**Hand-over after the customer visit: bottle delivery by air**

The customer runs a delivery service and wants a six-rotor drone (a hexacopter) that flies one bottle to a door. He flies his own fleet, and his own technician mends it, so every broken part is his bill. He will take 100 a year.

**Load.** A 720 ml bottle, 80 mm across and 310 mm long, and other goods up to 3 kg. It must go in and out without tools while the machine stands on its feet, and must not come loose in flight.

**Flight.** 10 minutes of hover with 3 kg aboard, at no more than 1,290 W. His chargers serve six-cell 22.2 V packs with XT90 plugs. His handsets work at 2.4 GHz and his ground station at 920 MHz. He flies in dry weather only.

**Size and mass.** It travels ready to fly, propellers on, in a van bay 1,120 mm square with 400 mm under the shelf. One person lifts it out: 5.1 kg with packs and no load.

**Landing.** Touchdown at 0.5 m/s, fully loaded, on grass or paving.

**Repair.** A motor, an arm or a leg must be replaceable with hand tools, without scrapping what it is fixed to.

**Safety.** While anyone handles the machine, something other than software must be able to hold the motors dead. An electrical fault in one drive must not cut the supply to the other five.

**Money.** He will pay about 7,000 euros each, so our works cost has to stay under 3,000.

**Our side.** We are a small machine shop that builds light airframes. We neither stock nor cut carbon fibre; anything in it must arrive finished. There are 5,000 euros for all moulds and formers together.

## Design

**What 3 kg asks of each rotor**

The pieces and wiring add up to about 5.9 kg, not the 5.1 kg asked, so I size everything for 8.9 kg in the air. That is 87 N, or 14.5 N a rotor.

A 13 inch propeller sweeps 0.0855 m², so ideal hover power is 121 W a rotor. At a figure of merit of 0.65 it is 185 W, which at 6,100 rpm is 0.29 N m. Six rotors take 1,110 W at the shafts. At 86 % drive efficiency that is 1,290 W, or 58 A.

The propeller size is boxed in:

- A 12 inch propeller needs about 1,400 W, since power at a given thrust rises as the diameter falls.
- A 14 inch one fits the van but needs 0.31 N m, above the 0.30 N m that my motor gives continuously.
- A 15 inch set with 10 mm between tips needs a bay 1,136 mm square, even when turned to fit best.

With 13 inch propellers the motors stand on a 340 mm radius, also with 10 mm between tips. The machine measures 1,010 mm over the blades. Neighbouring rotors turn opposite ways, so their torques cancel.

**A motor with nothing between it and the propeller**

A gear stage would allow a smaller motor, but adds six wearing meshes to the customer's repair bill. I drive directly. A 35 x 14 mm stator at 450 rpm/V gives 0.021 N m per ampere: 0.30 N m at 14 A and 0.60 N m at 28 A. Full thrust, about 23 N at 7,800 rpm, needs 0.46 N m.

Two 4 x 11 x 4 mm ball bearings sit in one aluminium base. Lift reaches the lower one through a clip on the shaft; a wave washer keeps the clip seated. Torque goes from the bell through two screws and two 3 mm pins into the propeller, so the shaft carries none. Dry-weather use lets me leave base and bell open for cooling air.

**Arms that come out of the hub**

Folding arms would add play, and the bay does not ask for them. Bonded arms would be lighter, but one broken tube would scrap the hub. Each arm is therefore a bought carbon tube, 22 mm outside and 20 mm inside, held in two root clamps 52 mm apart.

At full thrust the tube sees 23 N x 223 mm = 5.1 N m at the clamp face. Over a section modulus of 331 mm³ that is 15 MPa. The outer clamp takes 23 x 280 / 52 = 124 N. Nylon plugs back the tube ends under the clamps. A dowel at each end sets the arm's reach and stands the motor upright.

The hub is two 2 mm plates, 28 mm apart. Carbon plates would be stiffer, but we would have to buy them finished. Phenolic laminate we can rout ourselves, which serves the cost aim, and the spacing gives the hub its depth. The controllers and the distribution board lie between the plates.

**Packs low, load lower, compass high**

Packs on top of the hub would sit beside the autopilot and under the compass. I put the two 6 Ah packs on a deck between the legs, with the main leads rising between them. The satellite receiver and its compass stand on a mast at the nose, about 100 mm above the distribution board. The mast brings the height to 360 mm.

The deck closes off the space above the load, so a lid on top is no use. A bottom hatch would need the machine lifted. The basket is a drawer instead: its flange runs in two grooved runners and it draws out to the rear. A sprung pin through the flange locks it. The bottle lies in foam cradles under a strap and clears the rear beam and its push button after 153 mm of travel.

At 158 mm the loaded drawer would droop, and beyond 160 mm it would have to be held. The same pin therefore stops it at 155 mm: it drops into the open basket and meets a nylon block bonded into a front corner. The pin has no rest position, but with the drawer up to about 27 mm short of home it stands on the flange and locks nothing. The drawer must therefore be pushed in until the knob drops. Its knob is pulled again to shut the drawer or to take it out. The pin passes the bottle's base with 3.5 mm to spare; other goods must lie 4 mm below the rim there.

**Legs that give a little**

A loaded touchdown at 0.5 m/s brings ½ x 8.9 x 0.5² = 1.1 J. Four separate legs would each need a rigid root at the hub. Two bent hoops of 10 x 1.5 mm aluminium tube span the machine instead and flex as springs. Their knees have a 40 mm radius, so the tube can be bent in its hard temper. Carbon skids and side bars join the hoops in eight identical tees.

The legs hang from two rails under the hub. The rails slide in their hangers to trim the centre of mass, then are clamped.

**Processes for a hundred a year**

An injection tool for a tub 352 mm long would use up the tooling money by itself. The basket is vacuum-formed from 3 mm PETG and the cover from 1.5 mm ASA, which asks for draft and rounded corners. Tees, runners, pack fences and the drawer's stop are sintered in nylon and need no tool.

Clamps are milled from 6061 bar, and one saddle serves 18 places. Motor parts are turned, with the stator seat and the upper bearing seat cut in one chucking to hold the 0.3 mm air gap. The carrier frame is sawn angle. Motor stators, magnets, bearings, propellers, controllers and radios are bought. All carbon parts arrive finished.

**Current, signals and a hard stop**

Each pack feeds 10 AWG leads, an XT90 plug and a 50 A time-lag fuse. One 6 AWG pair climbs to the hub through a plug that parts by hand. Each controller has its own 25 A fuse, so a shorted one drops out alone. Motor leads run inside the arms.

All six control signals pass a gate on the autopilot. A latching button in the rear beam, 180 mm below the blades, shuts that gate by wire.

The autopilot rides on four silicone balls of 1 N/mm. With 90 g on them it rings at 34 Hz, well below the rotors' 102 Hz in hover.

**Building and mending**

Motors and arms are built on the bench and laid into the bottom plate. The top plate closes the hub; then come landing gear, carrier frame, deck, autopilot, mast and cover. Basket, packs and propellers go on last.

- **Pack:** it lifts over its 12 mm fences and draws out to the rear.
- **Motor:** it comes off with its plate after two screws. Its leads run through the arm and plug in between the hub plates, so the cover and the top plate come off first.
- **Arm:** the cover and the top plate's 24 screws come off first. The root clamps hold the other five arms meanwhile.
- **Hoop:** it slides off along the skids once its brackets are open, its tees loosened and the skid caps pulled. Its glued bands are cut off to free the upper tees, and renewed.

**Check against the brief**

- **Bottle, 80 x 310 mm, loaded without tools:** met: it clears after 153 mm of the drawer's 155.
- **Load held in flight:** not shown. The strap's glue and the flange round the pin have to be worked out for gusts; other goods still need a tie-down.
- **3 kg in the basket:** to be tested. Drawn out 158 mm, 3 mm past the stop, the flange corners see an estimated 31 MPa against a yield of 50.
- **10 minutes of hover:** to be tested. 58 A for 10 minutes takes 9.7 of 12 Ah.
- **1,290 W:** to be tested; the calculation leaves no margin, so if the test shows more, mass must come off: at 5.1 kg empty it gives about 1,120 W.
- **Chargers and radio bands:** met: six-cell XT90 packs, 2.4 GHz, 920 MHz. Whether his radios pair with ours must be asked.
- **Van bay:** met, 1,010 mm wide and 360 mm high.
- **5.1 kg:** missed, at about 5.9 kg. The packs alone are 1.7 kg. The 0.8 kg over is nearly a whole pack, and the hover needs both: will the customer take 5.9 kg?
- **0.5 m/s touchdown:** to be tested. I expect the hoops to yield from about 0.8 m/s on a slippery hard floor.
- **Hand-tool repair:** met, though a motor or an arm is slow work.
- **Motors held dead without software:** met only with both pack plugs pulled. The button alone relies on the controllers letting go when their signals end. Whoever handles the machine must therefore press it first, then pull both plugs, and plug in again before releasing it. Until they step clear, only software then holds the motors: an isolator worked from outside the blades must be added.
- **One drive's fault kept from the others:** met for the supply: in a short the drive's 25 A fuse carries twice the current of each 50 A pack fuse, so it opens first. Flight on after losing a rotor is not claimed: with its opposite idle, four lift 92 N against 87 N. That is too little over people, so its route and landing place must be kept clear of them.
- **Works cost under 3,000 euros:** not costed, nor are the moulds and formers against their 5,000; both need quotes before release. Formed basket and cover, sintered nylon, phenolic plates and repeated clamps serve it.

Weak spots still open:

- Full thrust is only 1.6 times the weight with 3 kg, and twice with a bottle.
- Full thrust draws about 130 A, above the two pack fuses' 100 A: a fuse would open and the machine fall. The autopilot therefore holds the draw to 90 A, or 45 A a pack, by cutting lift and not steering. That leaves about 110 N, 1.3 times the weight with 3 kg and 1.6 times with a bottle, so climb suffers; less mass would ease it.
- At 90 A each motor gives 0.37 N m, above its continuous 0.30, which it reaches at about 1,350 W in all. After 10 s above that the autopilot must end the climb or slow down, and hold height for a minute; this isn't in the model yet. At 90 A a drive takes 333 W and gives 266 W at the shaft, so its 30 W of losses grow by 37 W. In those 10 s that warms the motor's 38 g of copper by 25 °C at most.
- The motor's steel runs near saturation, and hover takes 0.29 of its 0.30 N m. Its torque and heat have to be worked out before release.
- With the knob held up, the drawer passes its stop. Let go at 158 mm it droops, and beyond 160 mm it must be held; the instructions must warn of this.
- The rails are held by clamping alone; their grip at touchdown has to be worked out.

The operating instructions that go with each machine must demand pulled pack plugs, a drawer pushed in until its knob drops, and a clear route and landing place. The mass stays open: the model that follows is 0.8 kg too heavy and waits for the customer's answer. If he says no, packs and frame have to be worked out anew.

design.py (build123d, millimetres) builds the pieces and their assembly, and ends with product, the parts list, where each made piece names the folder of its shop programs. Its other words: bodies: what moves as one, the first standing still; joins: how the copies of a body hold; joints: a tree, each at 0 in the pose drawn; after: joints that move first; holds_by: the pair that keeps a setting, or hand, or load; stops: copies that meet at the end of a range; order: each copy with the way it comes from, and how far; show: about six seconds of the product at work; comes_out: pulls right out; in_place: wound, tied or threaded where it sits; carries: the load of its use; yearly: how many are made in a year; spec: the ratings, loads, sizes and flows of such a product; aside: pushed off its place meanwhile; drives: what moves each axis; tools: tool points with their payload; balances: it walks, flies, swims or balances; harnesses: wires and cables with their ends, holds and runs, cut to length. Part 1 of 3:

FILE: design.py
"""Delivery hexacopter: 13 inch rotors, 6S 12 Ah, bottle basket between the skids. The nose is at -y."""

import math
from functools import cache

from build123d import *


# Fastenings
M3, M3_CLEAR, M3_CORE = 3, 3.4, 2.5
LEAD_IN = 0.3
BOND_PLAY = 0.02  # room for retaining compound
WASHER_T = 1.6
THREAD_DEEP, DRILL_DEEP = 8, 10

# Rotor layout: rotor 1 is the first to the right of the nose; odd rotors turn anticlockwise
MOTOR_R = 340
ARMS = [240 - 60 * k for k in range(6)]
GAPS = [a + 30 for a in ARMS]  # each controller lies in the gap beside its arm
BLADES = [25, 60, 35, 15, 70, 20]

# Arms and their clamps
ARM_Z, ARM_D, ARM_WALL = 259, 22, 1
ARM_FROM, ARM_TO = 54, 319
CLAMP_W, CLAMP_H, CLAMP_T, CLAMP_PITCH = 38, 14, 10, 30
CLAMP_SEAT, LID_PITCH = 10.5, 16  # sunk screws keep the arms set while the top plate is off
SPLIT = 0.25  # each half stops short of the tube's middle, so that the screws squeeze it; they take 0.5 N m and thread locker
ROOT_CLAMPS, TIP_CLAMP = (60, 112), 313
ARM_PIN_D, ARM_PIN_L, ARM_PIN_HOLE, PIN_TIGHT = 2.5, 6, 2.6, 0.02  # a dowel at each end sets the arm's reach and stands its motor upright
CAP_EAR, MOUNT_T = 9, 4
PLUG_BORE, PLUG_RIM, PLUG_DEEP, PLUG_PLAY = 16, 1.5, 12, 0.1  # backs the tube under its clamp; the bore passes an MR30 plug

# Hub
PLATE_T = 2
HUB_R, HUB_NOSE, HUB_WAIST = 120, 22, 112
FLOOR_Z, CEILING_Z = ARM_Z - CLAMP_H, ARM_Z + CLAMP_H
BELLY_Z, TOP_Z = FLOOR_Z - PLATE_T, CEILING_Z + PLATE_T
WIRE_WINDOW_R, WIRE_WINDOW = 62, (28, 18)
ARM_WINDOW_R, ARM_WINDOW = 91, (24, 14)
CENTRE_HOLE = 44
FEED_Y, FEED_SLOT = -20, (34, 18)  # passes the main leads with their plug
RECEIVER_HOLE, RECEIVER_HOLE_D = (-22, 82), 12
GROMMET_LIP = 1.2

# Motor, measured from the underside of its base
MOTOR_D, MOTOR_H, MOTOR_Z = 42.5, 32, CEILING_Z + MOUNT_T
MOTOR_PCD, MOTOR_RELIEF = 25, 10
BASE_FLOOR, BASE_RIM, BASE_RIM_BORE = 5, 8.5, 40  # the foot screws end 1 mm inside the floor
BASE_VENT_D, BASE_VENT_R, LEAD_NOTCH, LEAD_Z = 8, 14, 10, 6.7
TUBE_D, TUBE_H, TUBE_BORE, SHOULDER_D = 14, 26, 9.5, 16
BEARING_D, BEARING_W, BEARING_RING = 11, 4, 6.2  # 694ZZ, 4 x 11 x 4
BEARING_SEAT = BEARING_D + BOND_PLAY
STATOR_D, STATOR_Z, STATOR_H, TEETH = 35, 10, 14, 12
YOKE_D, TOOTH_W, SHOE_T, SLOT_MOUTH, COIL_END = 19, 2.6, 1.2, 1.8, 2.5
AIR_GAP, POLES, MAGNET_ARC = 0.3, 14, 20
RING_BORE, RING_Z, CAP_Z, CAP_SPIGOT = 39.7, 9, 28, 1
SKIRT_BORE, NOTCH_W, NOTCH_DEEP = 36.6, 7, 2  # a notch in the cap's skirt sets each magnet's pitch and height
SKIRT_H = CAP_Z - STATOR_Z - STATOR_H + NOTCH_DEEP
CAP_TOP_D, CAP_LAND, CAP_VENT_D, CAP_VENT_R, CAP_VENTS = 37, 1, 6, 14.6, 8
SHAFT_TIGHT = 0.02  # ground shaft in a reamed bore
SHAFT_D, SHAFT_FROM, SHAFT_TO = 4, -2, 34
SHAFT_SEAT, SHAFT_SEAT_Z, SHAFT_HEAD = 4.5, CAP_Z + LEAD_IN, 6.5  # the head stops the press, takes the lift and centres the adapter
CLIP_D, CLIP_T, CLIP_GROOVE = 3.2, 0.6, 0.7  # DIN 6799
SPACER_D, SPACER_BORE, SPACER_T = 6, 4.1, 1.2
WAVE_H = CAP_Z - TUBE_H - SPACER_T  # the wave washer works from 0.4 to 1.3 and keeps the clip against the lower bearing
ADAPTER_D, ADAPTER_H, STUD_D, STUD_H, STUD_PLAIN = 22, 7, 6, 16, 4
ADAPTER_BORE_DEEP = 2.5
ADAPTER_SCREW_R, ADAPTER_SEAT, COUNTERBORE = 6.5, 3.5, 6
PIN_D, PIN_L, PIN_R, PIN_DEEP = 3, 12, 6, ADAPTER_H  # three-hole propeller hub, 12 mm centres; the pins stand on the bell cap
PIN_ANGLE, SCREW_ANGLE = 45, 135

# Propeller 13 x 6.5: radius, chord, thickness, blade angle
PROP_HUB_D, PROP_HUB_H = 20, 7
BLADE = [(8, 11, 6, 0), (22, 18, 5, 17), (40, 29, 3.4, 27), (60, 35, 2.9, 23), (85, 33, 2.4, 17),
         (115, 26, 1.8, 13), (140, 19, 1.4, 11), (156, 14, 1.1, 10), (165, 7, 0.8, 9)]

# Landing gear, for a sink rate of 0.5 m/s
TUBE, TUBE_WALL, HOOP_WALL = 10, 1, 1.5
SKID_X, SKID_Z, SKID_L = 269, 10, 552
HOOP_Y, HOOP_Z, SPLAY = 133, 235, 26
KNEE_R = 4 * TUBE  # the tube bends so far in its T6 temper
RAIL_X, BAR_Z = 58, 140
BUTT = 6.5  # a branch tube ends this far from the axis of the tube that it meets
RAIL_L = 2 * (HOOP_Y - BUTT)
TEE_D, TEE_L, TEE_H, TEE_WEB, TEE_SLIT = 15, 26, 23, 9, 1
TEE_SCREW = (8.5, 9.5)
NUT_POCKET, NUT_SUNK = 5.7, 1.5
BRACKET_T = 7
GRIP_W, GRIP_H, GRIP_T, GRIP_PITCH = 22, 8, 8, 16  # clamps on the 10 mm tubes
HANGER_Y = 75  # the rails slide in the hangers to trim the centre of mass, and are then clamped
PRESS_NUT_D, PRESS_NUT_H, PRESS_NUT_SHANK = 5.6, 1.5, 4.26  # its shank is knurled
FOOT_D, FOOT_L, FOOT_DEEP, FOOT_ROUND, FOOT_TIGHT = 20, 22, 16, 4, 0.3
BAND_WALL, BAND_FROM, BAND_L = 1, 26, 44

# Battery deck and packs
DECK_Z = BAR_Z + GRIP_H
DECK_TOP = DECK_Z + PLATE_T
DECK_X, DECK_FRONT, DECK_REAR, WING_X, WING_Y, WING_ROOT = 120, -114, 110, 219, 58, 150
DECK_CLAMP_Y = 50
POST_D, POST_H, POST_X = 6, 2 * GRIP_H, 112
PACK, PACK_X, PACK_Y, PAD_T = (44, 152, 55), 74, 9, 1
PACK_Z = DECK_TOP + PAD_T
PACK_END = (35, 44)
STRAP_W, STRAP_T, STRAP_PITCH, STRAP_SLOT = 20, 1.2, 84, (4, 24)
RECEIVER, RECEIVER_X = (34, 84, 16), -196
DECK_TIES = [(-90, 101), (-50, 101), (0, 84)]  # bridges for the receiver's and the arming button's leads
FENCE, FENCE_PITCH, FENCE_PAD_T = (60, 7, 12), 52, 1.5  # a padded stop at each end of a pack
FENCE_Y = PACK[1] / 2 + FENCE_PAD_T + FENCE[1] / 2

# Carrier
ANGLE, ANGLE_T = 15, 1.5
EDGE_BREAK = 0.3  # milled on the beams' sawn ends and notches, which are drawn sharp
FRAME_X, FRAME_Y, FRAME_Z, BEAM_Y, CORNER_X = 232, 105, BAR_Z - GRIP_H, 96, 223
END_BAR_L = 2 * (FRAME_Y - ANGLE_T) - 1
BASKET_L, BASKET_W, BASKET_Z, BASKET_T, BASKET_DRAFT = 352, 158, 36, 1.75, 7  # the wall, formed from 3 mm sheet
BEAM_Z, BASKET_TOP = FRAME_Z - ANGLE_T, 125  # the basket is a drawer that comes out to the rear
FLANGE_T = 1.9  # the sheet thins least at the flange, whose front corners carry the loaded basket when it is drawn out
BASKET_CORNER, BASKET_HEEL, FLANGE_L, FLANGE_W = 32, 16, 370, END_BAR_L
BASKET_HOME = FLANGE_W / 2 - FRAME_Y + ANGLE_T  # pushed on so far, the flange meets the front beam
RUNNER_X, RUNNER_W, RUNNER_H, RUNNER_SCREW_X = BASKET_L / 2 + 1, 17, 12, 190
RUNNER_WAIST, RUNNER_PAD = (13, 9), 15  # its section between the screwed ends
GROOVE_DEEP, GROOVE_H, GROOVE_FLARE = 9, 2.6, 1.5
FLUTE_R, FLUTE_DEEP, FLUTE_PITCH, FLUTES_LONG, END_FLUTE_PITCH, FLUTES_END = 8, 2.5, 27, 11, 20, 5
SIGN_L, SIGN_H, SIGN_T, SIGN_Z = 294, 68, 1, 84
SIGN_TAPE = 0.1  # adhesive film behind the sign
BOTTLE_D, NECK_D, BOTTLE_Z = 80, 30, 84  # 720 ml bottle, 80 x 310
CRADLE_T, CRADLE_X, NECK_X, BOTTLE_STRAP_X = 10, (-100, 25), 115, -35
BOTTLE_PAD = (15, BOTTLE_D, 20)  # foam at base and cap
CLINCH_HOLE = 4.2
LATCH_X, LATCH_D, LATCH_PITCH, LATCH_HOLE, LATCH_THREAD, LATCH_H = -161, 8, 1, 8.2, 5.5, 15  # M8x1 index plunger; its pin passes beside the bottle
DRAWER_OUT, DRAWER_STOP_W, DRAWER_STOP_H = 155, 28, 12  # the bottle lifts out from 153 mm, and the drawer droops at 158
LATCH_PIN_D, LATCH_STROKE, KNOB_D, KNOB_H, CATCH_HOLE = 5, 5, 20, 16, 7
RAIL_NOTCH = 12  # the side bars pass through the rear beam's upright leg

# Cover and mast
COVER_ROWS = [(4, 75), (30, 70), (50, 57)]  # height over the top plate, half width over flats
COVER_T, COVER_CORNER, COVER_EDGE = 1.15, 12, 5
COVER_POST = 35
COVER_POST_H = COVER_ROWS[-1][0] - COVER_T
MAST_Y, MAST_D = -98, 4
MAST_BOSS, MAST_SOCKET, MAST_FOOT_D, MAST_FOOT_H, FOOT_FLANGE = 10, 8, 22, 22, 4
MAST_BORE, MAST_SCREW_PITCH = 4.1, 16
MAST_FLAT, MAST_FLAT_L, GRUB_L = 1.4, 4, 4  # the grub screws bear on flats, which keep the compass's heading
SEAT_D, SEAT_H, SEAT_FLANGE = 28, 11, 2
PUCK_D, PUCK_H, PUCK_RIM, PUCK_Z, PUCK_THREAD = 54, 11, 5, 349, 5
MAST_Z = TOP_Z + MAST_FOOT_H - MAST_SOCKET
MAST_L = PUCK_Z - SEAT_H + MAST_SOCKET - MAST_Z

# Boards and bought electronics
BOARD_T, BOARD_PITCH, BOARD_HOLE, STANDOFF_H = 1.6, 45, 3.2, 4  # 45 mm autopilot pattern
POWER_BOARD_R, POWER_BOARD_Z, OUTLET_R, OUTLET_PITCH = 44, FLOOR_Z + STANDOFF_H, 38, 7.2
FEED_PITCH, FEED_HOLE, SENSE_SOCKET = 14, 5.2, (-10, 8)
DAMPER_D, DAMPER_H, DAMPER_R, DAMPER_RING = 13, 10, 32, (80, 46)  # four balls of 1 N/mm under 90 g with the steel ring: 34 Hz
DAMPER_NECK, DAMPER_BORE, DAMPER_LIP, DAMPER_WALL = 6.5, 4, 1.5, 1
DAMPER_PLATE_Z = TOP_Z + DAMPER_H
AUTOPILOT_R, AUTOPILOT_Z = 42, DAMPER_PLATE_Z + PLATE_T + POST_H
BATTERY_BOARD, BATTERY_BOARD_Y, BATTERY_BOARD_Z = (204, 36), -94, DECK_TOP + STANDOFF_H
BATTERY_BOARD_HOLES = [(x * s, y) for x, y in ((38, 6), (86, -10)) for s in (-1, 1)]
PACK_SOCKET_X, BALANCE_SOCKET = 60, (88, 2)
XT90, XT90_SOCKET_L, XT90_PLUG_L, XT90_IN, XT90_PITCH, XT90_LEG = (21, 10), 27, 20, 10, 10.9, 24.6  # XT90 face, XT90PW-M legs
XT90_HOLE, XT90_TIGHT, OUTLET_HOLE = 3.8, 0.04, 3
ANCHOR_PITCH, ANCHOR_Y, ANCHOR_SLOT = 18.9, XT90_LEG - 9.4, (1.4, 0.6)  # XT90PW-M anchor tabs
MAIN_PLUG, MAIN_PLUG_L, MAIN_PLUG_IN = (26, 13), 28, 10  # QS8 face
MAIN_PLUG_AT, MAIN_PLUG_RISE = (0, -65, 193), 30
REST, REST_Y, REST_FOOT, REST_PITCH, REST_TIE = (20, 14), -67, (40, 3), 32, 7  # the main socket's rest
ESC, ESC_R, ESC_TIE_R = (42, 22, 10), 79, 88
MR30, MR30_R = (14, 12, 6), 87  # MR30 socket on each controller's tails
TIE_W, TIE_T, TIE_SLOT = 3.6, 1, (7, 3.2)
RADIO, RADIO_X, RADIO_DROP = (54, 18, 9), 264, 13
RADIO_TIES, SADDLE_L, WHIP_X, WHIP_L = (246, 268), 32, 284, 154
SMA_D, SMA_L, SMA_PITCH = 6.35, 5, 0.706  # SMA, 1/4-36
BUTTON_Z, BUTTON_D, BUTTON_HOLE, BUTTON_DEEP = 138.5, 7, 7.2, 14  # in the rear beam, 180 mm below the blades
LAMP, LAMP_AT = (10, 14, 7), (104, -22)

# Supply, and the autopilot's sockets: name, angle on the rim, pins
CELLS, VOLTS, HOVER_AMPS = 6, 22.2, 58
MAIN_PAD_Y = -10
POWER_PINS = ["+5V", "+5V", "AMPS", "VOLTS", "GND", "GND"]
AUTOPILOT_SOCKETS = {
    **{f"J{k}": (f"Rotor {k}", angle, [f"PWM{k}", "GND"]) for k, angle in enumerate(GAPS, 1)},
    "J7": ("Power", 180, POWER_PINS),
    "J8": ("GPS", 240, ["GPS_5V", "GPS_TX", "GPS_RX", "SCL", "SDA", "GND"]),
    "J9": ("Telemetry", 0, ["RADIO_5V", "RADIO_TX", "RADIO_RX", "GND"]),
    "J10": ("Receiver", 120, ["RC_5V", "SBUS", "GND"]),
    "J11": ("Arming", 60, ["ARM", "ARM", "GND", "GND"]),
    "J12": ("Lamp", 300, ["LAMP_5V", "LAMP"])}
# JST series and ways: only the six rotor sockets, which share one pin-out, are alike; the last way of J8 and J11 stays empty
HOUSINGS = {**{ref: ("GH", len(nets)) for ref, (_, _, nets) in AUTOPILOT_SOCKETS.items()}, "J8": ("GH", 7), "J11": ("GH", 5), "J12": ("ZH", 2)}


def leg_x(z):
    return SKID_X - (z - SKID_Z) * math.tan(math.radians(SPLAY))


def polar(angle, r, across=0):
    c, s = math.cos(math.radians(angle)), math.sin(math.radians(angle))
    return r * c - across * s, r * s + across * c


def corners(x, y):
    return [(-x, -y), (x, -y), (-x, y), (x, y)]


def grip_holes(x, y):
    return [(u + s * GRIP_PITCH / 2, v) for u, v in corners(x, y) for s in (-1, 1)]


def basket_inset(z):
    return (BASKET_TOP - z) * math.tan(math.radians(BASKET_DRAFT))


BAR_X = leg_x(BAR_Z)
BEAM_HOLES = [s * x for s in (-1, 1) for x in (POST_X, RUNNER_SCREW_X, BAR_X - GRIP_PITCH / 2, BAR_X + GRIP_PITCH / 2, CORNER_X)]
ROOT_HOLES, LID_HOLES = ([polar(a, r, s * pitch / 2) for a in ARMS for r in ROOT_CLAMPS for s in (-1, 1)] for pitch in (CLAMP_PITCH, LID_PITCH))
BOARD_HOLES = corners(BOARD_PITCH / 2, BOARD_PITCH / 2)
HANGER_HOLES = grip_holes(RAIL_X, HANGER_Y)
DAMPERS = [polar(90 * k, DAMPER_R) for k in range(4)]
DECK_BOARD_HOLES = [(x, BATTERY_BOARD_Y + y) for x, y in BATTERY_BOARD_HOLES]
FENCE_HOLES = [(x + s * FENCE_PITCH / 2, PACK_Y + y) for x, y in corners(PACK_X, FENCE_Y) for s in (-1, 1)]
REST_HOLES = [(s * REST_PITCH / 2, REST_Y) for s in (-1, 1)]
MAST_HOLES = [(s * MAST_SCREW_PITCH / 2, MAST_Y) for s in (-1, 1)]
BASE_SCREWS = [polar(45 + 90 * k, MOTOR_PCD / 2) for k in range(4)]
BASE_VENTS = [polar(90 * k, BASE_VENT_R) for k in range(4)]
ADAPTER_SCREWS = [polar(SCREW_ANGLE + a, ADAPTER_SCREW_R) for a in (0, 180)]
DRIVE_PINS = [polar(PIN_ANGLE + a, PIN_R) for a in (0, 180)]
UP, DOWN = (Align.CENTER, Align.CENTER, Align.MIN), (Align.CENTER, Align.CENTER, Align.MAX)


def half_section(points):
    """A turned piece's outline as (radius, height)."""
    with BuildSketch(Plane.XZ) as outline:
        Polygon(*points, align=None)
    return outline.sketch


def tube(d, wall, length):
    with BuildPart() as piece:
        with BuildSketch():
            Circle(d / 2)
            Circle(d / 2 - wall, mode=Mode.SUBTRACT)
        extrude(amount=length)
    return piece.part


# ---------------------------------------------------------------- hub and arms

def hub_outline(holes):
    with BuildSketch() as outline:
        Polygon(*[p for a in sorted(ARMS) for p in (polar(a, HUB_R, -HUB_NOSE), polar(a, HUB_R, HUB_NOSE), polar(a + 30, HUB_WAIST, -30), polar(a + 30, HUB_WAIST, 30))], align=None)
        fillet(outline.vertices(), 6)
        with Locations(*holes):
            Circle(M3_CLEAR / 2, mode=Mode.SUBTRACT)
    return outline.sketch


def make_bottom_plate():
    with BuildPart() as plate:
        extrude(hub_outline(ROOT_HOLES), PLATE_T)
        with BuildSketch():
            with Locations(*BOARD_HOLES):
                Circle(M3_CLEAR / 2)
            with Locations(*HANGER_HOLES):
                Circle(CLINCH_HOLE / 2)
            with Locations((0, FEED_Y)):
                SlotOverall(*FEED_SLOT)
            with Locations((0, 12)):
                Circle(14)  # air for the distribution board
            with Locations(RECEIVER_HOLE):
                Circle(RECEIVER_HOLE_D / 2)
            with PolarLocations(ESC_TIE_R, 6, 30), GridLocations(0, ESC[1] + TIE_SLOT[1], 1, 2):
                SlotOverall(*TIE_SLOT)
        extrude(amount=PLATE_T, mode=Mode.SUBTRACT)
    return plate.part


def make_top_plate():
    with BuildPart() as plate:
        extrude(hub_outline(LID_HOLES), PLATE_T)
        with BuildSketch():
            Circle(CENTRE_HOLE / 2)
            with PolarLocations(WIRE_WINDOW_R, 6, 30):
                SlotOverall(*WIRE_WINDOW)
            with PolarLocations(ARM_WINDOW_R, 6):
                SlotOverall(*ARM_WINDOW)
            with Locations(*corners(COVER_POST, COVER_POST), *MAST_HOLES):
                Circle(M3_CLEAR / 2)
            with Locations(*DAMPERS):
                Circle(DAMPER_NECK / 2)
        extrude(amount=PLATE_T, mode=Mode.SUBTRACT)
    return plate.part


def make_arm():
    with BuildPart() as arm:
        add(tube(ARM_D, ARM_WALL, ARM_TO - ARM_FROM))
        for r, side in ((ROOT_CLAMPS[0], 1), (TIP_CLAMP, -1)):
            with BuildSketch(Plane.YZ):
                with Locations((0, r - ARM_FROM)):
                    Circle(ARM_PIN_HOLE / 2)
            extrude(amount=side * ARM_D, mode=Mode.SUBTRACT)
    return arm.part


def make_arm_plug():
    bore, shank = PLUG_BORE / 2, ARM_D / 2 - ARM_WALL - PLUG_PLAY / 2
    with BuildPart() as plug:
        revolve(half_section([(bore + 1, -PLUG_RIM), (ARM_D / 2, -PLUG_RIM), (ARM_D / 2, 0), (shank, 0), (shank, PLUG_DEEP - 1),
                              (shank - 0.5, PLUG_DEEP), (bore, PLUG_DEEP), (bore, 1 - PLUG_RIM)]), Axis.Z)
        with BuildSketch(Plane.YZ):
            with Locations((0, ARM_TO - TIP_CLAMP)):
                Circle(M3_CLEAR / 2)
        extrude(amount=ARM_D, mode=Mode.SUBTRACT)
    return plug.part


def clamp_half(bore, width, height, thick, pitch, hole):
    """Half of a tube clamp: the tube runs along z, the flat back faces +y."""
    with BuildPart() as half:
        with BuildSketch() as outline:
            with Locations((0, SPLIT)):
                Rectangle(width, height - SPLIT, align=(Align.CENTER, Align.MIN))
            Circle(bore / 2, mode=Mode.SUBTRACT)
            fillet(outline.vertices(), 0.5)
        extrude(amount=thick / 2, both=True)
        with BuildSketch(Plane.XZ):
            with GridLocations(pitch, 0, 2, 1):
                Circle(hole / 2)
        extrude(amount=-height, mode=Mode.SUBTRACT)
    return half.part


def make_arm_clamp():
    with BuildPart() as clamp:
        add(clamp_half(ARM_D, CLAMP_W, CLAMP_H, CLAMP_T, CLAMP_PITCH, M3_CLEAR))
        for pitch, size, deep in ((CLAMP_PITCH, COUNTERBORE, CLAMP_H - CLAMP_SEAT), (LID_PITCH, M3, CLAMP_H)):
            with BuildSketch(Plane.XZ.offset(-CLAMP_H)):
                with GridLocations(pitch, 0, 2, 1):
                    Circle(size / 2)
            extrude(amount=deep, mode=Mode.SUBTRACT)
    return clamp.part


def make_arm_saddle():
    with BuildPart() as saddle:
        add(clamp_half(ARM_D, CLAMP_W, CLAMP_H, CLAMP_T, CLAMP_PITCH, M3))
        with BuildSketch(Plane.XZ):
            Circle((ARM_PIN_D - PIN_TIGHT) / 2)
        extrude(amount=-CLAMP_H, mode=Mode.SUBTRACT)
    return saddle.part


def make_tip_cap():
    with BuildPart() as cap:
        with BuildSketch() as outline:
            Circle(CLAMP_H)
            Rectangle(CLAMP_W, 2 * CAP_EAR)
            with Locations((0, SPLIT)):
                Rectangle(2 * CLAMP_W, CLAMP_W, align=(Align.CENTER, Align.MAX), mode=Mode.SUBTRACT)
            Circle(ARM_D / 2, mode=Mode.SUBTRACT)
            fillet([v for v in outline.vertices() if abs(v.Y - CAP_EAR) < 0.01 and abs(v.X) < CLAMP_H], 3.5)
            fillet([v for v in outline.vertices() if v.Y < 1 or abs(v.X) > CLAMP_H], 0.5)
        extrude(amount=CLAMP_T / 2, both=True)
        with BuildSketch(Plane.XZ):
            with GridLocations(CLAMP_PITCH, 0, 2, 1):
                Circle(M3_CLEAR / 2)
        extrude(amount=-CLAMP_H, mode=Mode.SUBTRACT)
    return cap.part


def make_motor_plate():
    reach = MOTOR_R - TIP_CLAMP
    with BuildPart() as plate:
        with BuildSketch() as outline:
            Circle(MOTOR_D / 2)
            Rectangle(reach + CLAMP_T / 2, CLAMP_W + 1, align=(Align.MAX, Align.CENTER))
            fillet([v for v in outline.vertices() if v.X < 0], 3)
            Circle(MOTOR_RELIEF / 2, mode=Mode.SUBTRACT)
            with Locations(*BASE_SCREWS, (-reach, -CLAMP_PITCH / 2), (-reach, CLAMP_PITCH / 2)):
                Circle(M3_CLEAR / 2, mode=Mode.SUBTRACT)
            with Locations(*[(x, y) for x, y in BASE_VENTS if x > -1]):  # none in the span to the clamp
                Circle(BASE_VENT_D / 2, mode=Mode.SUBTRACT)
        extrude(amount=MOUNT_T)
    return plate.part


# ---------------------------------------------------------------- motor and propeller

def make_motor_base():
    seat, bore, post, rim = BEARING_SEAT / 2, TUBE_BORE / 2, TUBE_D / 2, MOTOR_D / 2
    with BuildPart() as base:
        revolve(half_section([
            (seat + LEAD_IN, 0), (rim - 0.5, 0), (rim, 0.5), (rim, BASE_RIM - LEAD_IN), (rim - LEAD_IN, BASE_RIM),
            (BASE_RIM_BORE / 2, BASE_RIM), (BASE_RIM_BORE / 2, BASE_FLOOR),
            (SHOULDER_D / 2, BASE_FLOOR), (SHOULDER_D / 2, STATOR_Z), (post, STATOR_Z), (post, TUBE_H - LEAD_IN), (post - LEAD_IN, TUBE_H),
            (seat + LEAD_IN, TUBE_H), (seat, TUBE_H - LEAD_IN), (seat, TUBE_H - BEARING_W), (bore, TUBE_H - BEARING_W),
            (bore, BEARING_W), (seat, BEARING_W), (seat, LEAD_IN)]), Axis.Z)
        with BuildSketch():
            with Locations(*BASE_SCREWS):
                Circle(M3 / 2)
            with Locations(*BASE_VENTS):
                Circle(BASE_VENT_D / 2)
        extrude(amount=BASE_FLOOR, mode=Mode.SUBTRACT)
        with Locations((rim, 0, BASE_FLOOR)):
            Box(6, LEAD_NOTCH, BASE_RIM, align=UP, mode=Mode.SUBTRACT)
    return base.part


def make_stator_core():
    with BuildPart() as core:
        with BuildSketch():
            Circle(STATOR_D / 2)
            Circle(STATOR_D / 2 - SHOE_T, mode=Mode.SUBTRACT)
            with PolarLocations(STATOR_D / 2, TEETH, 180 / TEETH):
                Rectangle(4, SLOT_MOUTH, mode=Mode.SUBTRACT)
            with PolarLocations((STATOR_D + YOKE_D) / 4 - 0.5, TEETH):
                Rectangle((STATOR_D - YOKE_D) / 2, TOOTH_W)
            Circle(YOKE_D / 2)
            Circle(TUBE_D / 2 + 0.02, mode=Mode.SUBTRACT)
        extrude(amount=STATOR_H)
    return core.part


def make_stator_winding():
    inner, outer, high = YOKE_D / 2 + 0.2, STATOR_D / 2 - SHOE_T - 0.6, STATOR_H + 2 * COIL_END
    with BuildPart() as coil:
        for r, wide in ((inner, 4.8), (outer, 7.6)):
            with BuildSketch(Plane.YZ.offset(r)):
                RectangleRounded(wide, high, 2.2)
        loft()
        Box(STATOR_D, TOOTH_W, STATOR_H, mode=Mode.SUBTRACT)
    with BuildPart() as winding:
        with Locations((0, 0, STATOR_H / 2)), PolarLocations(0, TEETH):
            add(coil.part)
        with BuildSketch(Plane.XY.offset(LEAD_Z - STATOR_Z)):  # the links between the coils, and the sleeve on the leads
            Circle(outer - 1)
            Rectangle(MOTOR_D / 2 + 2, LEAD_NOTCH - 1, align=(Align.MIN, Align.CENTER))
            Circle(outer - 3, mode=Mode.SUBTRACT)
        extrude(amount=1.3, both=True)
    return winding.part


def make_bearing_outer():
    return tube(BEARING_D, (BEARING_D - BEARING_RING) / 2 - 0.02, BEARING_W)


def make_bearing_inner():
    return tube(BEARING_RING, (BEARING_RING - SHAFT_D) / 2, BEARING_W)


def make_flux_ring():
    with BuildPart() as ring:
        add(tube(MOTOR_D, (MOTOR_D - RING_BORE) / 2, CAP_Z + CAP_SPIGOT - RING_Z))
        chamfer(ring.edges().filter_by(GeomType.CIRCLE).group_by(Axis.Z)[-1], LEAD_IN)
    return ring.part


def make_magnet():
    face, back = STATOR_D / 2 + AIR_GAP, RING_BORE / 2 - 0.02
    with BuildPart() as magnet:
        revolve(half_section([(face, 0), (back, 0), (back, STATOR_H), (face, STATOR_H)]), Axis.Z, MAGNET_ARC)
    return magnet.part


def make_bell_cap():
    bore, spigot, high = (SHAFT_SEAT - SHAFT_TIGHT) / 2, (RING_BORE - BOND_PLAY) / 2, MOTOR_H - CAP_Z
    with BuildPart() as cap:
        revolve(half_section([(bore, 0), (SKIRT_BORE / 2, 0), (SKIRT_BORE / 2, -SKIRT_H), (spigot - LEAD_IN, -SKIRT_H), (spigot, LEAD_IN - SKIRT_H), (spigot, CAP_SPIGOT),
                              (MOTOR_D / 2, CAP_SPIGOT), (MOTOR_D / 2, CAP_SPIGOT + CAP_LAND), (CAP_TOP_D / 2, high), (bore + LEAD_IN, high), (bore, high - LEAD_IN)]), Axis.Z)
        with BuildSketch():
            with PolarLocations(CAP_VENT_R, CAP_VENTS):
                Circle(CAP_VENT_D / 2)
            with Locations(*ADAPTER_SCREWS):
                Circle(M3 / 2)
        extrude(amount=high, mode=Mode.SUBTRACT)
        with BuildSketch(Plane.XY.offset(-SKIRT_H)):
            with PolarLocations(spigot, POLES):
                Rectangle(NOTCH_W, NOTCH_W)
        extrude(amount=NOTCH_DEEP, mode=Mode.SUBTRACT)
    return cap.part


def make_motor_shaft():
    journal, seat, head, groove = SHAFT_D / 2, SHAFT_SEAT / 2, SHAFT_HEAD / 2, CLIP_GROOVE - CLIP_T
    with BuildPart() as shaft:
        revolve(half_section([(0, SHAFT_FROM), (journal - LEAD_IN, SHAFT_FROM), (journal, SHAFT_FROM + LEAD_IN), (journal, CAP_Z), (seat, SHAFT_SEAT_Z), (seat, MOTOR_H),
                              (head, MOTOR_H), (head, SHAFT_TO - LEAD_IN), (head - LEAD_IN, SHAFT_TO), (0, SHAFT_TO)]), Axis.Z)
        revolve(half_section([(CLIP_D / 2, -CLIP_T), (SHAFT_D, -CLIP_T), (SHAFT_D, groove), (CLIP_D / 2, groove)]), Axis.Z, mode=Mode.SUBTRACT)
    return shaft.part


def make_shaft_spacer():
    return tube(SPACER_D, (SPACER_D - SPACER_BORE) / 2, SPACER_T)


def make_wave_washer():
    return tube(SPACER_D, (SPACER_D - SPACER_BORE) / 2, WAVE_H)


def make_propeller_adapter():
    bore, rim, stud, top = SHAFT_HEAD / 2 + 0.01, ADAPTER_D / 2, STUD_D / 2, ADAPTER_H + STUD_H
    with BuildPart() as adapter:
        revolve(half_section([(bore + LEAD_IN, 0), (rim, 0), (rim, ADAPTER_H - 0.8), (rim - 0.8, ADAPTER_H), (stud, ADAPTER_H), (stud, top - 0.7),
                              (stud - 0.7, top), (0, top), (0, ADAPTER_BORE_DEEP), (bore, ADAPTER_BORE_DEEP), (bore, LEAD_IN)]), Axis.Z)
        with Locations((0, 0, ADAPTER_H)):
            with Locations(*ADAPTER_SCREWS):
                Cylinder(M3_CLEAR / 2, ADAPTER_H, align=DOWN, mode=Mode.SUBTRACT)
                Cylinder(COUNTERBORE / 2, ADAPTER_H - ADAPTER_SEAT, align=DOWN, mode=Mode.SUBTRACT)
            with Locations(*DRIVE_PINS):
                Cylinder((PIN_D + BOND_PLAY) / 2, ADAPTER_H, align=DOWN, mode=Mode.SUBTRACT)
    return adapter.part


def propeller(hand):
    """hand: 1 lifts when it turns anticlockwise, -1 clockwise."""
    with BuildPart() as blade:
        for r, chord, thick, angle in BLADE:
            ahead, rise = math.cos(math.radians(angle)), math.sin(math.radians(angle))
            at = lambda c, t: (hand * (c * chord * ahead - t * thick * rise), c * chord * rise + t * thick * ahead)
            with BuildSketch(Plane.YZ.offset(r)):
                with BuildLine():
                    Spline(at(-0.55, -0.1), at(-0.2, 0.38), at(0.15, 0.5), at(0.36, 0.3), at(0.45, -0.1))
                    Spline(at(0.45, -0.1), at(0.36, -0.42), at(0.15, -0.5), at(-0.2, -0.4), at(-0.55, -0.3))
                    Line(at(-0.55, -0.3), at(-0.55, -0.1))
                make_face()
        loft()
    with BuildPart() as prop:
        Cylinder(PROP_HUB_D / 2 + 0.5, PROP_HUB_H, align=UP)
        with Locations((0, 0, PROP_HUB_H / 2)), PolarLocations(0, 2):
            add(blade.part)
        Cylinder(STUD_D / 2 + 0.05, PROP_HUB_H, align=UP, mode=Mode.SUBTRACT)
        with PolarLocations(PIN_R, 2):
            Cylinder(PIN_D / 2 + 0.05, PROP_HUB_H, align=UP, mode=Mode.SUBTRACT)
    return prop.part


def make_propeller_ccw():
    return propeller(1)


def make_propeller_cw():
    return propeller(-1)


# ---------------------------------------------------------------- landing gear

def make_leg_hoop():
    foot = SKID_Z + BUTT * math.cos(math.radians(SPLAY))
    with BuildPart() as hoop:
        with BuildLine(Plane.XZ) as path:
            FilletPolyline((-leg_x(foot), foot - HOOP_Z), (-leg_x(HOOP_Z), 0), (leg_x(HOOP_Z), 0), (leg_x(foot), foot - HOOP_Z), radius=KNEE_R)
        with BuildSketch(Plane(path.wire() @ 0, z_dir=path.wire() % 0)):
            Circle(TUBE / 2)
            Circle(TUBE / 2 - HOOP_WALL, mode=Mode.SUBTRACT)
        sweep(path=path.wire())
    return hoop.part


def make_skid():
    return tube(TUBE, TUBE_WALL, SKID_L)


def make_rail():
    return tube(TUBE, TUBE_WALL, RAIL_L)


def make_leg_band():
    return tube(TUBE + 2 * BAND_WALL, BAND_WALL, BAND_L)


def make_skid_cap():
    with BuildPart() as cap:
        with Locations((0, 0, -FOOT_DEEP)):
            Cylinder(FOOT_D / 2, FOOT_L, align=UP)
        fillet(cap.edges().filter_by(GeomType.CIRCLE).sort_by(Axis.Z)[-1], 2 * FOOT_ROUND)
        fillet(cap.edges().filter_by(GeomType.CIRCLE).sort_by(Axis.Z)[0], FOOT_ROUND)
        Cylinder((TUBE - FOOT_TIGHT) / 2, FOOT_DEEP, align=DOWN, mode=Mode.SUBTRACT)
    return cap.part


def tee_outline(heel, neck, high):
    """The web of a tee: the through tube runs along x, the branch toward +y."""
    with BuildSketch() as outline:
        shoulder = TEE_SCREW[1] + 3
        Polygon((-TEE_L / 2, -heel), (TEE_L / 2, -heel), (TEE_L / 2, shoulder), (neck, high), (-neck, high), (-TEE_L / 2, shoulder), align=None)
        fillet(outline.vertices(), 2)
    return outline.sketch


def make_tee():
    with BuildPart() as tee:
        extrude(tee_outline(3, TUBE / 2, TEE_H - 2), TEE_WEB / 2, both=True)
        Cylinder(TEE_D / 2 + 0.2, TEE_L, rotation=(0, 90, 0))
        Cylinder(TEE_D / 2, TEE_H, rotation=(-90, 0, 0), align=UP)
        Cylinder(TUBE / 2, TEE_L, rotation=(0, 90, 0), mode=Mode.SUBTRACT)
        with Locations((0, BUTT, 0)):
            Cylinder(TUBE / 2, TEE_H, rotation=(-90, 0, 0), align=UP, mode=Mode.SUBTRACT)
        chamfer([e for e in tee.edges().filter_by(GeomType.CIRCLE) if abs(e.radius - TUBE / 2) < 0.01 and abs(e.arc_center.Y - BUTT) > 1], 0.5)
        Box(2 * TEE_L, 2 * TEE_H, TEE_SLIT, align=(Align.CENTER, Align.MIN, Align.CENTER), mode=Mode.SUBTRACT)
        with Locations(TEE_SCREW, (-TEE_SCREW[0], TEE_SCREW[1])):
            Cylinder(M3_CLEAR / 2, TEE_D, mode=Mode.SUBTRACT)
            with Locations((0, 0, TEE_WEB), (0, 0, -TEE_WEB)):
                Cylinder(3.9, TEE_WEB, mode=Mode.SUBTRACT)  # seats for head and nut
        with BuildSketch(Plane.XY.offset(-TEE_WEB / 2)):
            with Locations(TEE_SCREW, (-TEE_SCREW[0], TEE_SCREW[1])):
                RegularPolygon(NUT_POCKET / 2, 6, major_radius=False)
        extrude(amount=NUT_SUNK, mode=Mode.SUBTRACT)
    return tee.part


def bracket_half(hole):
    with BuildPart() as half:
        extrude(Plane.XY.offset(SPLIT) * tee_outline(GRIP_H, GRIP_H, TEE_H), BRACKET_T - SPLIT)
        Cylinder(TUBE / 2, 2 * TEE_L, rotation=(0, 90, 0), mode=Mode.SUBTRACT)
        Cylinder(TUBE / 2, 2 * TEE_H, rotation=(-90, 0, 0), align=UP, mode=Mode.SUBTRACT)
        with Locations(TEE_SCREW, (-TEE_SCREW[0], TEE_SCREW[1])):
            Cylinder(hole / 2, BRACKET_T, align=UP, mode=Mode.SUBTRACT)
    return half.part


def make_leg_bracket():
    return bracket_half(M3)


def make_leg_bracket_cap():
    return bracket_half(M3_CLEAR)


def make_rail_saddle():
    return clamp_half(TUBE, GRIP_W, GRIP_H, GRIP_T, GRIP_PITCH, M3_CLEAR)


def make_rail_clamp():
    return clamp_half(TUBE, GRIP_W, GRIP_H, GRIP_T, GRIP_PITCH, M3)


# ---------------------------------------------------------------- battery deck and carrier

def make_battery_deck():
    side = [(DECK_X, DECK_FRONT), (DECK_X, -BEAM_Y + 8), (WING_ROOT, -WING_Y), (WING_X, -WING_Y), (WING_X, WING_Y), (WING_ROOT, WING_Y), (DECK_X, BEAM_Y - 8), (DECK_X, DECK_REAR)]
    with BuildPart() as deck:
        with BuildSketch() as outline:
            Polygon(*side, *[(-x, y) for x, y in reversed(side)], align=None)
            fillet(outline.vertices(), 5)
        extrude(amount=PLATE_T)
        with BuildSketch():
            with Locations(*grip_holes(BAR_X, DECK_CLAMP_Y), *corners(POST_X, BEAM_Y), *DECK_BOARD_HOLES, *FENCE_HOLES, *REST_HOLES):
                Circle(M3_CLEAR / 2)
            with Locations((0, PACK_Y)):
                with GridLocations(2 * PACK_X, STRAP_PITCH, 2, 2), GridLocations(PACK[0] + STRAP_SLOT[0], 0, 2, 1):
                    SlotOverall(STRAP_SLOT[1], STRAP_SLOT[0], rotation=90)
                with GridLocations(0, 72, 1, 2):
                    RectangleRounded(70, 58, 8)  # lightening windows
                with GridLocations(2 * PACK_X, 0, 2, 1):
                    RectangleRounded(24, 44, 8)
            with GridLocations(284, 0, 2, 1):
                RectangleRounded(56, 80, 8)
            with Locations(*DECK_TIES), GridLocations(0, 8, 1, 2):
                SlotOverall(*TIE_SLOT)
        extrude(amount=PLATE_T, mode=Mode.SUBTRACT)
    return deck.part


def post(length):
    with BuildPart() as piece:
        Cylinder(POST_D / 2, length, align=UP)
        chamfer(piece.edges().filter_by(GeomType.CIRCLE), LEAD_IN)
    return piece.part


def blind_thread():
    """An M3 hole along +z, with the drill's run-out below the thread."""
    with BuildPart() as hole:
        revolve(half_section([(0, 0), (M3 / 2, 0), (M3 / 2, THREAD_DEEP), (M3_CORE / 2, THREAD_DEEP), (M3_CORE / 2, DRILL_DEEP), (0, DRILL_DEEP + 0.75)]), Axis.Z)
    return hole.part


def make_post():
    with BuildPart() as piece:
        add(post(POST_H))
        Cylinder(M3 / 2, POST_H, align=UP, mode=Mode.SUBTRACT)
    return piece.part


def make_grip_pad():
    with BuildPart() as pad:
        with BuildSketch():
            RectangleRounded(PACK[0] - 4, PACK[1] - 8, 4)
        extrude(amount=PAD_T)
    return pad.part


def make_pack_fence():
    with BuildPart() as fence:
        with BuildSketch():
            RectangleRounded(*FENCE[:2], 2)
            with GridLocations(FENCE_PITCH, 0, 2, 1):
                Circle(M3_CLEAR / 2, mode=Mode.SUBTRACT)
        extrude(amount=FENCE[2])
        chamfer(fence.faces().sort_by(Axis.Z)[-1].outer_wire().edges(), 0.5)
    return fence.part


def make_fence_pad():
    with BuildPart() as pad:
        with BuildSketch():
            RectangleRounded(PACK[0], FENCE[2] - 1, 2)
        extrude(amount=FENCE_PAD_T)
    return pad.part


def make_socket_rest():
    """A sloping seat for the main socket, with a tunnel for its tie."""
    seat = Plane(Pos(0, -REST_Y, -DECK_TOP) * Pos(*MAIN_PLUG_AT) * Rot(MAIN_PLUG_RISE, 0, 0)).offset(-MAIN_PLUG[1] / 2)
    with BuildPart() as rest:
        with BuildSketch():
            RectangleRounded(REST_FOOT[0], REST[1], 3)
            with GridLocations(REST_PITCH, 0, 2, 1):
                Circle(M3_CLEAR / 2, mode=Mode.SUBTRACT)
        extrude(amount=REST_FOOT[1])
        Box(*REST, MAIN_PLUG_AT[2] - DECK_TOP, align=UP)
        split(bisect_by=seat, keep=Keep.BOTTOM)
        with Locations(seat.location * Pos(0, -REST_TIE, -REST_FOOT[1])):
            Box(2 * REST[0], TIE_W + 1, 2 * TIE_T, align=DOWN, mode=Mode.SUBTRACT)
        with BuildSketch(Plane.XZ):
            with Locations((0, REST_FOOT[1])):
                RectangleRounded(REST[0] - 6, 20, 3, align=(Align.CENTER, Align.MIN))
        extrude(amount=REST[1], both=True, mode=Mode.SUBTRACT)
    return rest.part


def angle_bar(length):
    """Runs along x; the heel is on the axis, the legs point to +y and +z."""
    with BuildPart() as bar:
        with BuildSketch(Plane.YZ):
            Polygon((0, 0), (ANGLE, 0), (ANGLE, ANGLE_T), (ANGLE_T, ANGLE_T), (ANGLE_T, ANGLE), (0, ANGLE), align=None)
        extrude(amount=length / 2, both=True)
    return bar.part


def make_carrier_beam():
    with BuildPart() as beam:
        add(angle_bar(2 * FRAME_X))
        with Locations(*[(x, FRAME_Y - BEAM_Y) for x in BEAM_HOLES]):
            Hole(M3_CLEAR / 2)
    return beam.part


def make_rear_beam():
    """Its leg stands up, so that the basket passes under it."""
    with BuildPart() as beam:
        add(make_carrier_beam())
        with Locations((-LATCH_X, FRAME_Y - BEAM_Y)):
            Hole(LATCH_HOLE / 2)
        with BuildSketch(Plane.XZ):
            with Locations((0, BUTTON_Z - BEAM_Z)):
                Circle(BUTTON_HOLE / 2)
            with Locations((0, BAR_Z - BEAM_Z)), GridLocations(2 * BAR_X, 0, 2, 1):
                Circle(RAIL_NOTCH / 2)
                Rectangle(RAIL_NOTCH, ANGLE, align=(Align.CENTER, Align.MIN))
        extrude(amount=-ANGLE_T, mode=Mode.SUBTRACT)
    return beam.part


def make_runner():
    """Runs along y under both beams; its groove faces -x and carries one end of the basket's flange."""
    groove_z = BASKET_TOP - FLANGE_T + GROOVE_H / 2 - BEAM_Z
    with BuildPart() as runner:
        with Locations((0, 0, -RUNNER_H)):
            Box(RUNNER_WAIST[0], END_BAR_L, RUNNER_WAIST[1], align=(Align.MIN, Align.CENTER, Align.MIN))
            with GridLocations(0, END_BAR_L - RUNNER_PAD, 1, 2):
                Box(RUNNER_W, RUNNER_PAD, RUNNER_H, align=(Align.MIN, Align.CENTER, Align.MIN))
        with Locations((0, 0, groove_z)):
            Box(2 * GROOVE_DEEP, END_BAR_L, GROOVE_H, mode=Mode.SUBTRACT)
        for side in (-1, 1):
            for back, flare in ((0, GROOVE_FLARE), (3 * GROOVE_FLARE, 0)):
                with BuildSketch(Plane.XZ.offset(side * (END_BAR_L / 2 - back))):
                    with Locations((0, groove_z)):
                        Rectangle(2 * (GROOVE_DEEP + flare), GROOVE_H + 2 * flare)
            loft(mode=Mode.SUBTRACT)
        with Locations((RUNNER_SCREW_X - RUNNER_X, 0)), GridLocations(0, 2 * BEAM_Y, 1, 2):
            Hole(M3_CLEAR / 2)
    return runner.part


def make_end_bar():
    with BuildPart() as bar:
        add(angle_bar(END_BAR_L))
        with Locations(*[(s * BEAM_Y, FRAME_X - CORNER_X) for s in (-1, 1)]):
            Hole(M3_CLEAR / 2)
    return bar.part


@cache
def basket_body(wall):
    """The fluted tub as a solid, less a wall; its rim is at z = 0."""
    deep = BASKET_TOP - BASKET_Z - wall
    with BuildPart() as tub:
        with BuildSketch():
            RectangleRounded(BASKET_L - 2 * wall, BASKET_W - 2 * wall, BASKET_CORNER - wall)
        extrude(amount=-deep, taper=BASKET_DRAFT)
        fillet(tub.edges().group_by(Axis.Z)[0], BASKET_HEEL - wall)
        for turn, half, pitch, count in ((0, BASKET_L / 2, END_FLUTE_PITCH, FLUTES_END), (90, BASKET_W / 2, FLUTE_PITCH, FLUTES_LONG)):
            with PolarLocations(half + FLUTE_R - FLUTE_DEEP, 2, turn), GridLocations(0, pitch, 1, count):
                Cylinder(FLUTE_R + wall, 3 * deep, rotation=(0, BASKET_DRAFT, 0), mode=Mode.SUBTRACT)
    return tub.part


def make_basket():
    with BuildPart() as basket:
        with BuildSketch():
            Rectangle(FLANGE_L, FLANGE_W)
            with Locations((LATCH_X, BEAM_Y)):
                Circle(CATCH_HOLE / 2, mode=Mode.SUBTRACT)
        extrude(amount=-FLANGE_T)
        add(basket_body(0))
        add(basket_body(BASKET_T), mode=Mode.SUBTRACT)
    return basket.part


def make_drawer_stop():
    """Fills the top of the basket's front corner; the latch pin meets its rear face when the drawer is out."""
    with BuildPart() as stop:
        add(basket_body(BASKET_T))
        with Locations((LATCH_X + DRAWER_STOP_W / 2, BEAM_Y - LATCH_PIN_D / 2 - DRAWER_OUT, 0)):
            Box(BASKET_CORNER, BASKET_CORNER, DRAWER_STOP_H, align=(Align.MAX, Align.MAX, Align.MAX), mode=Mode.INTERSECT)
        fillet(stop.edges().filter_by(Axis.Z), 3)
    return stop.part


def make_sign_panel():
    with BuildPart() as sign:
        with BuildSketch():
            RectangleRounded(SIGN_L, SIGN_H, 32)
        extrude(amount=SIGN_T)
    return sign.part


def cradle(d):
    """The bottle's axis is z; the horns reach past its middle and hold it."""
    with BuildPart() as piece:
        with BuildSketch() as outline:
            with Locations((0, d / 6)):
                Rectangle(d + 18, BOTTLE_Z - BASKET_Z - BASKET_T + d / 6, align=(Align.CENTER, Align.MAX))
            Circle(d / 2, mode=Mode.SUBTRACT)
            fillet(outline.vertices().group_by(Axis.Y)[-1], 3)
        extrude(amount=CRADLE_T)
    return piece.part


def make_bottle_cradle():
    return cradle(BOTTLE_D)


def make_neck_cradle():
    return cradle(NECK_D)


def make_bottle_pad():
    """Lies against the basket's end wall, whose inner face is x = 0, and round its flutes."""
    with BuildPart() as pad:
        with BuildSketch():
            Rectangle(*BOTTLE_PAD[:2], align=(Align.MAX, Align.CENTER))
            with Locations(((FLUTE_R - FLUTE_DEEP + BASKET_T) * math.cos(math.radians(BASKET_DRAFT)), 0)), GridLocations(0, END_FLUTE_PITCH, 1, FLUTES_END):
                Circle(FLUTE_R + BASKET_T, mode=Mode.SUBTRACT)
        extrude(amount=BOTTLE_PAD[2])
    return pad.part


# ---------------------------------------------------------------- cover, mast and mounts

@cache
def cover_body(wall, skirt=0):
    """The six-sided dome as a solid, less a wall; skirt carries its sides on below the rim."""
    (z0, r0), (z1, r1), (z2, r2) = COVER_ROWS
    low, high = math.atan2(r0 - r1, z1 - z0), math.atan2(r1 - r2, z2 - z1)
    mitre, middle = wall / math.cos((high - low) / 2), (high + low) / 2
    rows = [(z0 - skirt, r0 + skirt * math.tan(low) - wall / math.cos(low)), (z1 - mitre * math.sin(middle), r1 - mitre * math.cos(middle)),
            (z2 - wall, r2 + wall * math.tan(high) - wall / math.cos(high))]
    with BuildPart() as dome:
        for z, r in rows:
            with BuildSketch(Plane.XY.offset(z)) as outline:
                RegularPolygon(r, 6, major_radius=False, rotation=30)
                fillet(outline.vertices(), COVER_CORNER - wall)
        loft(ruled=True)
        fillet([e for e in dome.edges() if abs((e @ 0).Z - (e @ 1).Z) < 0.01 and (e @ 0).Z > z0 + 1], COVER_EDGE - wall)
    return dome.part


def make_cover():
    with BuildPart() as cover:
        add(cover_body(0))
        add(cover_body(COVER_T, 1), mode=Mode.SUBTRACT)
        with Locations(*[(x, y, COVER_POST_H) for x, y in corners(COVER_POST, COVER_POST)]):
            Hole(M3_CLEAR / 2)
    return cover.part


def make_cover_post():
    with BuildPart() as piece:
        add(post(COVER_POST_H))
        with Locations(Location(), Location((0, 0, COVER_POST_H), (180, 0, 0))):
            add(BLIND_THREAD, mode=Mode.SUBTRACT)
    return piece.part


BLIND_THREAD = blind_thread()


def make_damper_plate():
    with BuildPart() as plate:
        with BuildSketch():
            Circle(DAMPER_RING[0] / 2)
            Circle(DAMPER_RING[1] / 2, mode=Mode.SUBTRACT)
            with Locations(*BOARD_HOLES):
                Circle(M3_CLEAR / 2, mode=Mode.SUBTRACT)
            with Locations(*DAMPERS):
                Circle(DAMPER_NECK / 2, mode=Mode.SUBTRACT)
        extrude(amount=PLATE_T)
    return plate.part


def mast_fitting(d, flange, high, hole):
    """A flange with two screws on z = 0, under a boss that takes the mast and its grub screw."""
    boss, bore = MAST_BOSS / 2, MAST_BORE / 2
    with BuildPart() as fitting:
        revolve(half_section([(0, 0), (d / 2, 0), (d / 2, flange), (boss, flange), (boss, high - 0.5), (boss - 0.5, high), (bore + LEAD_IN, high),
                              (bore, high - LEAD_IN), (bore, high - MAST_SOCKET), (0, high - MAST_SOCKET)]), Axis.Z)
        with BuildSketch(Plane.YZ):
            with Locations((0, high - MAST_SOCKET / 2)):
                Circle(M3 / 2)
        extrude(amount=d, mode=Mode.SUBTRACT)
        with GridLocations(MAST_SCREW_PITCH, 0, 2, 1):
            Hole(hole / 2)
    return fitting.part


def make_mast_foot():
    return mast_fitting(MAST_FOOT_D, FOOT_FLANGE, MAST_FOOT_H, M3)


def make_antenna_seat():
    return mast_fitting(SEAT_D, SEAT_FLANGE, SEAT_H, M3_CLEAR)

def make_mast():
    with BuildPart() as mast:
        Cylinder(MAST_D / 2, MAST_L, align=UP)
        chamfer(mast.edges().filter_by(GeomType.CIRCLE), LEAD_IN)
        with Locations((MAST_FLAT, 0, MAST_SOCKET / 2), (MAST_FLAT, 0, MAST_L - MAST_SOCKET / 2)):
            Box(MAST_D, MAST_D, MAST_FLAT_L, align=(Align.MIN, Align.CENTER, Align.CENTER), mode=Mode.SUBTRACT)
    return mast.part


def make_radio_saddle():
    with BuildPart() as saddle:
        with BuildSketch(Plane.YZ):
            with Locations((0, -RADIO_DROP)):
                Rectangle(RADIO[1], 5.5, align=(Align.CENTER, Align.MIN))
            Circle(ARM_D / 2, mode=Mode.SUBTRACT)
        extrude(amount=SADDLE_L / 2, both=True)
    return saddle.part


# ---------------------------------------------------------------- circuit boards

def round_board(r):
    with BuildPart() as board:
        with BuildSketch():
            RegularPolygon(r, 12, major_radius=False, rotation=15)
            with Locations(*BOARD_HOLES):
                Circle(BOARD_HOLE / 2, mode=Mode.SUBTRACT)
        extrude(amount=BOARD_T)
    return board.part


def make_autopilot_board():
    return round_board(AUTOPILOT_R)


def make_distribution_board():
    with BuildPart() as board:
        add(round_board(POWER_BOARD_R))
        with Locations((0, FEED_Y)), GridLocations(FEED_PITCH, 0, 2, 1):
            Hole(FEED_HOLE / 2)
        with PolarLocations(OUTLET_R, 6, 30), GridLocations(0, OUTLET_PITCH, 1, 2):
            Hole(OUTLET_HOLE / 2)
    return board.part


def make_battery_board():
    with BuildPart() as board:
        with BuildSketch():
            RectangleRounded(*BATTERY_BOARD, 3)
            with Locations(*BATTERY_BOARD_HOLES):
                Circle(BOARD_HOLE / 2, mode=Mode.SUBTRACT)
            with Locations((0, XT90_LEG - BATTERY_BOARD[1] / 2)), GridLocations(2 * PACK_SOCKET_X, 0, 2, 1), GridLocations(XT90_PITCH, 0, 2, 1):
                Circle(XT90_HOLE / 2, mode=Mode.SUBTRACT)
            with Locations((0, ANCHOR_Y - BATTERY_BOARD[1] / 2)), GridLocations(2 * PACK_SOCKET_X, 0, 2, 1), GridLocations(ANCHOR_PITCH, 0, 2, 1):
                SlotOverall(*ANCHOR_SLOT, rotation=90, mode=Mode.SUBTRACT)
            with Locations((0, MAIN_PAD_Y)), GridLocations(FEED_PITCH, 0, 2, 1):
                Circle(FEED_HOLE / 2, mode=Mode.SUBTRACT)
        extrude(amount=BOARD_T)
    return board.part


# ---------------------------------------------------------------- bought units

def block(size, edge):
    with BuildPart() as unit:
        Box(*size, align=UP)
        fillet(unit.edges(), edge)
    return unit.part


def make_speed_controller():
    return block(ESC, 2)


def make_phase_socket():
    return block(MR30, 1)


def make_status_lamp():
    return block(LAMP, 1)


def make_receiver():
    return block(RECEIVER, 2)


def make_battery_pack():
    with BuildPart() as pack:
        add(block(PACK, 3))
        for side in (-1, 1):  # the shrink sleeve is open at each end
            with BuildSketch(Plane.XZ.offset(side * PACK[1] / 2)):
                with Locations((0, PACK[2] / 2)):
                    RectangleRounded(*PACK_END, 10)
            extrude(amount=-side * 2, mode=Mode.SUBTRACT)
    return pack.part


def make_pack_end_pad():
    with BuildPart() as pad:
        with BuildSketch():
            RectangleRounded(*PACK_END, 10)
        extrude(amount=1.8)
    return pad.part


def make_pack_socket():
    """The mouth is at y = 0 and faces -y."""
    with BuildPart() as socket:
        Box(XT90[0], XT90_SOCKET_L, XT90[1], align=(Align.CENTER, Align.MIN, Align.MIN))
        chamfer(socket.edges().filter_by(Axis.Y).group_by(Axis.X)[0], 2.5)
        with Locations((0, 0, XT90[1] / 2)):
            Box(XT90[0] - 4, 2 * XT90_IN, XT90[1] - 3, mode=Mode.SUBTRACT)
        with Locations((0, XT90_LEG)), GridLocations(XT90_PITCH, 0, 2, 1):
            Cylinder(XT90_HOLE / 2 - 0.1, 3.5, align=DOWN)
        with Locations((0, ANCHOR_Y)), GridLocations(ANCHOR_PITCH, 0, 2, 1):
            Box(ANCHOR_SLOT[1] - 0.2, ANCHOR_SLOT[0] - 0.4, 3, align=DOWN)
    return socket.part


def make_pack_plug():
    with BuildPart() as plug:
        Box(XT90[0], XT90_PLUG_L, XT90[1], align=(Align.CENTER, Align.MAX, Align.MIN))
        chamfer(plug.edges().filter_by(Axis.Y).group_by(Axis.X)[0], 2.5)
        with Locations((0, 0, XT90[1] / 2)):
            Box(XT90[0] - 4 + XT90_TIGHT, XT90_IN, XT90[1] - 3 + XT90_TIGHT, align=(Align.CENTER, Align.MIN, Align.CENTER))
        with Locations((0, -XT90_PLUG_L / 2, 0), (0, -XT90_PLUG_L / 2, XT90[1])), GridLocations(0, 3, 1, 4):
            Box(12, 1.5, 1, mode=Mode.SUBTRACT)
    return plug.part


def main_housing(side):
    """Half of the main connector; the halves meet at y = 0."""
    with BuildPart() as housing:
        with BuildSketch(Plane.XZ):
            RectangleRounded(*MAIN_PLUG, 4)
        extrude(amount=-side * MAIN_PLUG_L)
        chamfer(housing.edges().filter_by(Plane.XZ), 0.5)
    return housing.part


def main_nose(tight):
    with BuildSketch(Plane.XZ) as nose:
        Rectangle(MAIN_PLUG[0] - 4 + tight, MAIN_PLUG[1] - 4 + tight)
        chamfer(nose.vertices().group_by(Axis.X)[0], 2.5)
    return nose.sketch


def make_main_socket():
    with BuildPart() as socket:
        add(main_housing(-1))
        extrude(main_nose(0), MAIN_PLUG_IN, mode=Mode.SUBTRACT)
    return socket.part


def make_main_plug():
    with BuildPart() as plug:
        add(main_housing(1))
        extrude(main_nose(XT90_TIGHT), MAIN_PLUG_IN)
    return plug.part


def make_satellite_receiver():
    r, crown = PUCK_D / 2, PUCK_H - PUCK_RIM
    with BuildPart() as puck:
        with BuildSketch(Plane.XZ) as outline:
            with BuildLine():
                Polyline((0, PUCK_H), (0, 0), (r, 0), (r, PUCK_RIM))
                RadiusArc((0, PUCK_H), (r, PUCK_RIM), (r * r + crown * crown) / (2 * crown))
            make_face()
            fillet(outline.vertices().group_by(Axis.X)[-1], 1.5)
        revolve(axis=Axis.Z)
        with GridLocations(MAST_SCREW_PITCH, 0, 2, 1):
            Cylinder(M3 / 2, PUCK_THREAD, align=UP, mode=Mode.SUBTRACT)
    return puck.part


def make_telemetry_radio():
    with BuildPart() as radio:
        add(block(RADIO, 1))
        with Locations((WHIP_X - RADIO_X, 0)):
            Cylinder(SMA_D / 2, SMA_L, align=DOWN)
    return radio.part


def make_whip_antenna():
    with BuildPart() as whip:
        revolve(half_section([(0, -SMA_L - 1), (0, -WHIP_L), (2, -WHIP_L), (3, 1 - WHIP_L), (3.2, -96), (5, -84), (5.5, -16), (4.5, -15), (4.5, -13),
                              (5.5, -12), (5.5, 0), (SMA_D / 2, 0), (SMA_D / 2, -SMA_L - 1)]), Axis.Z)
    return whip.part
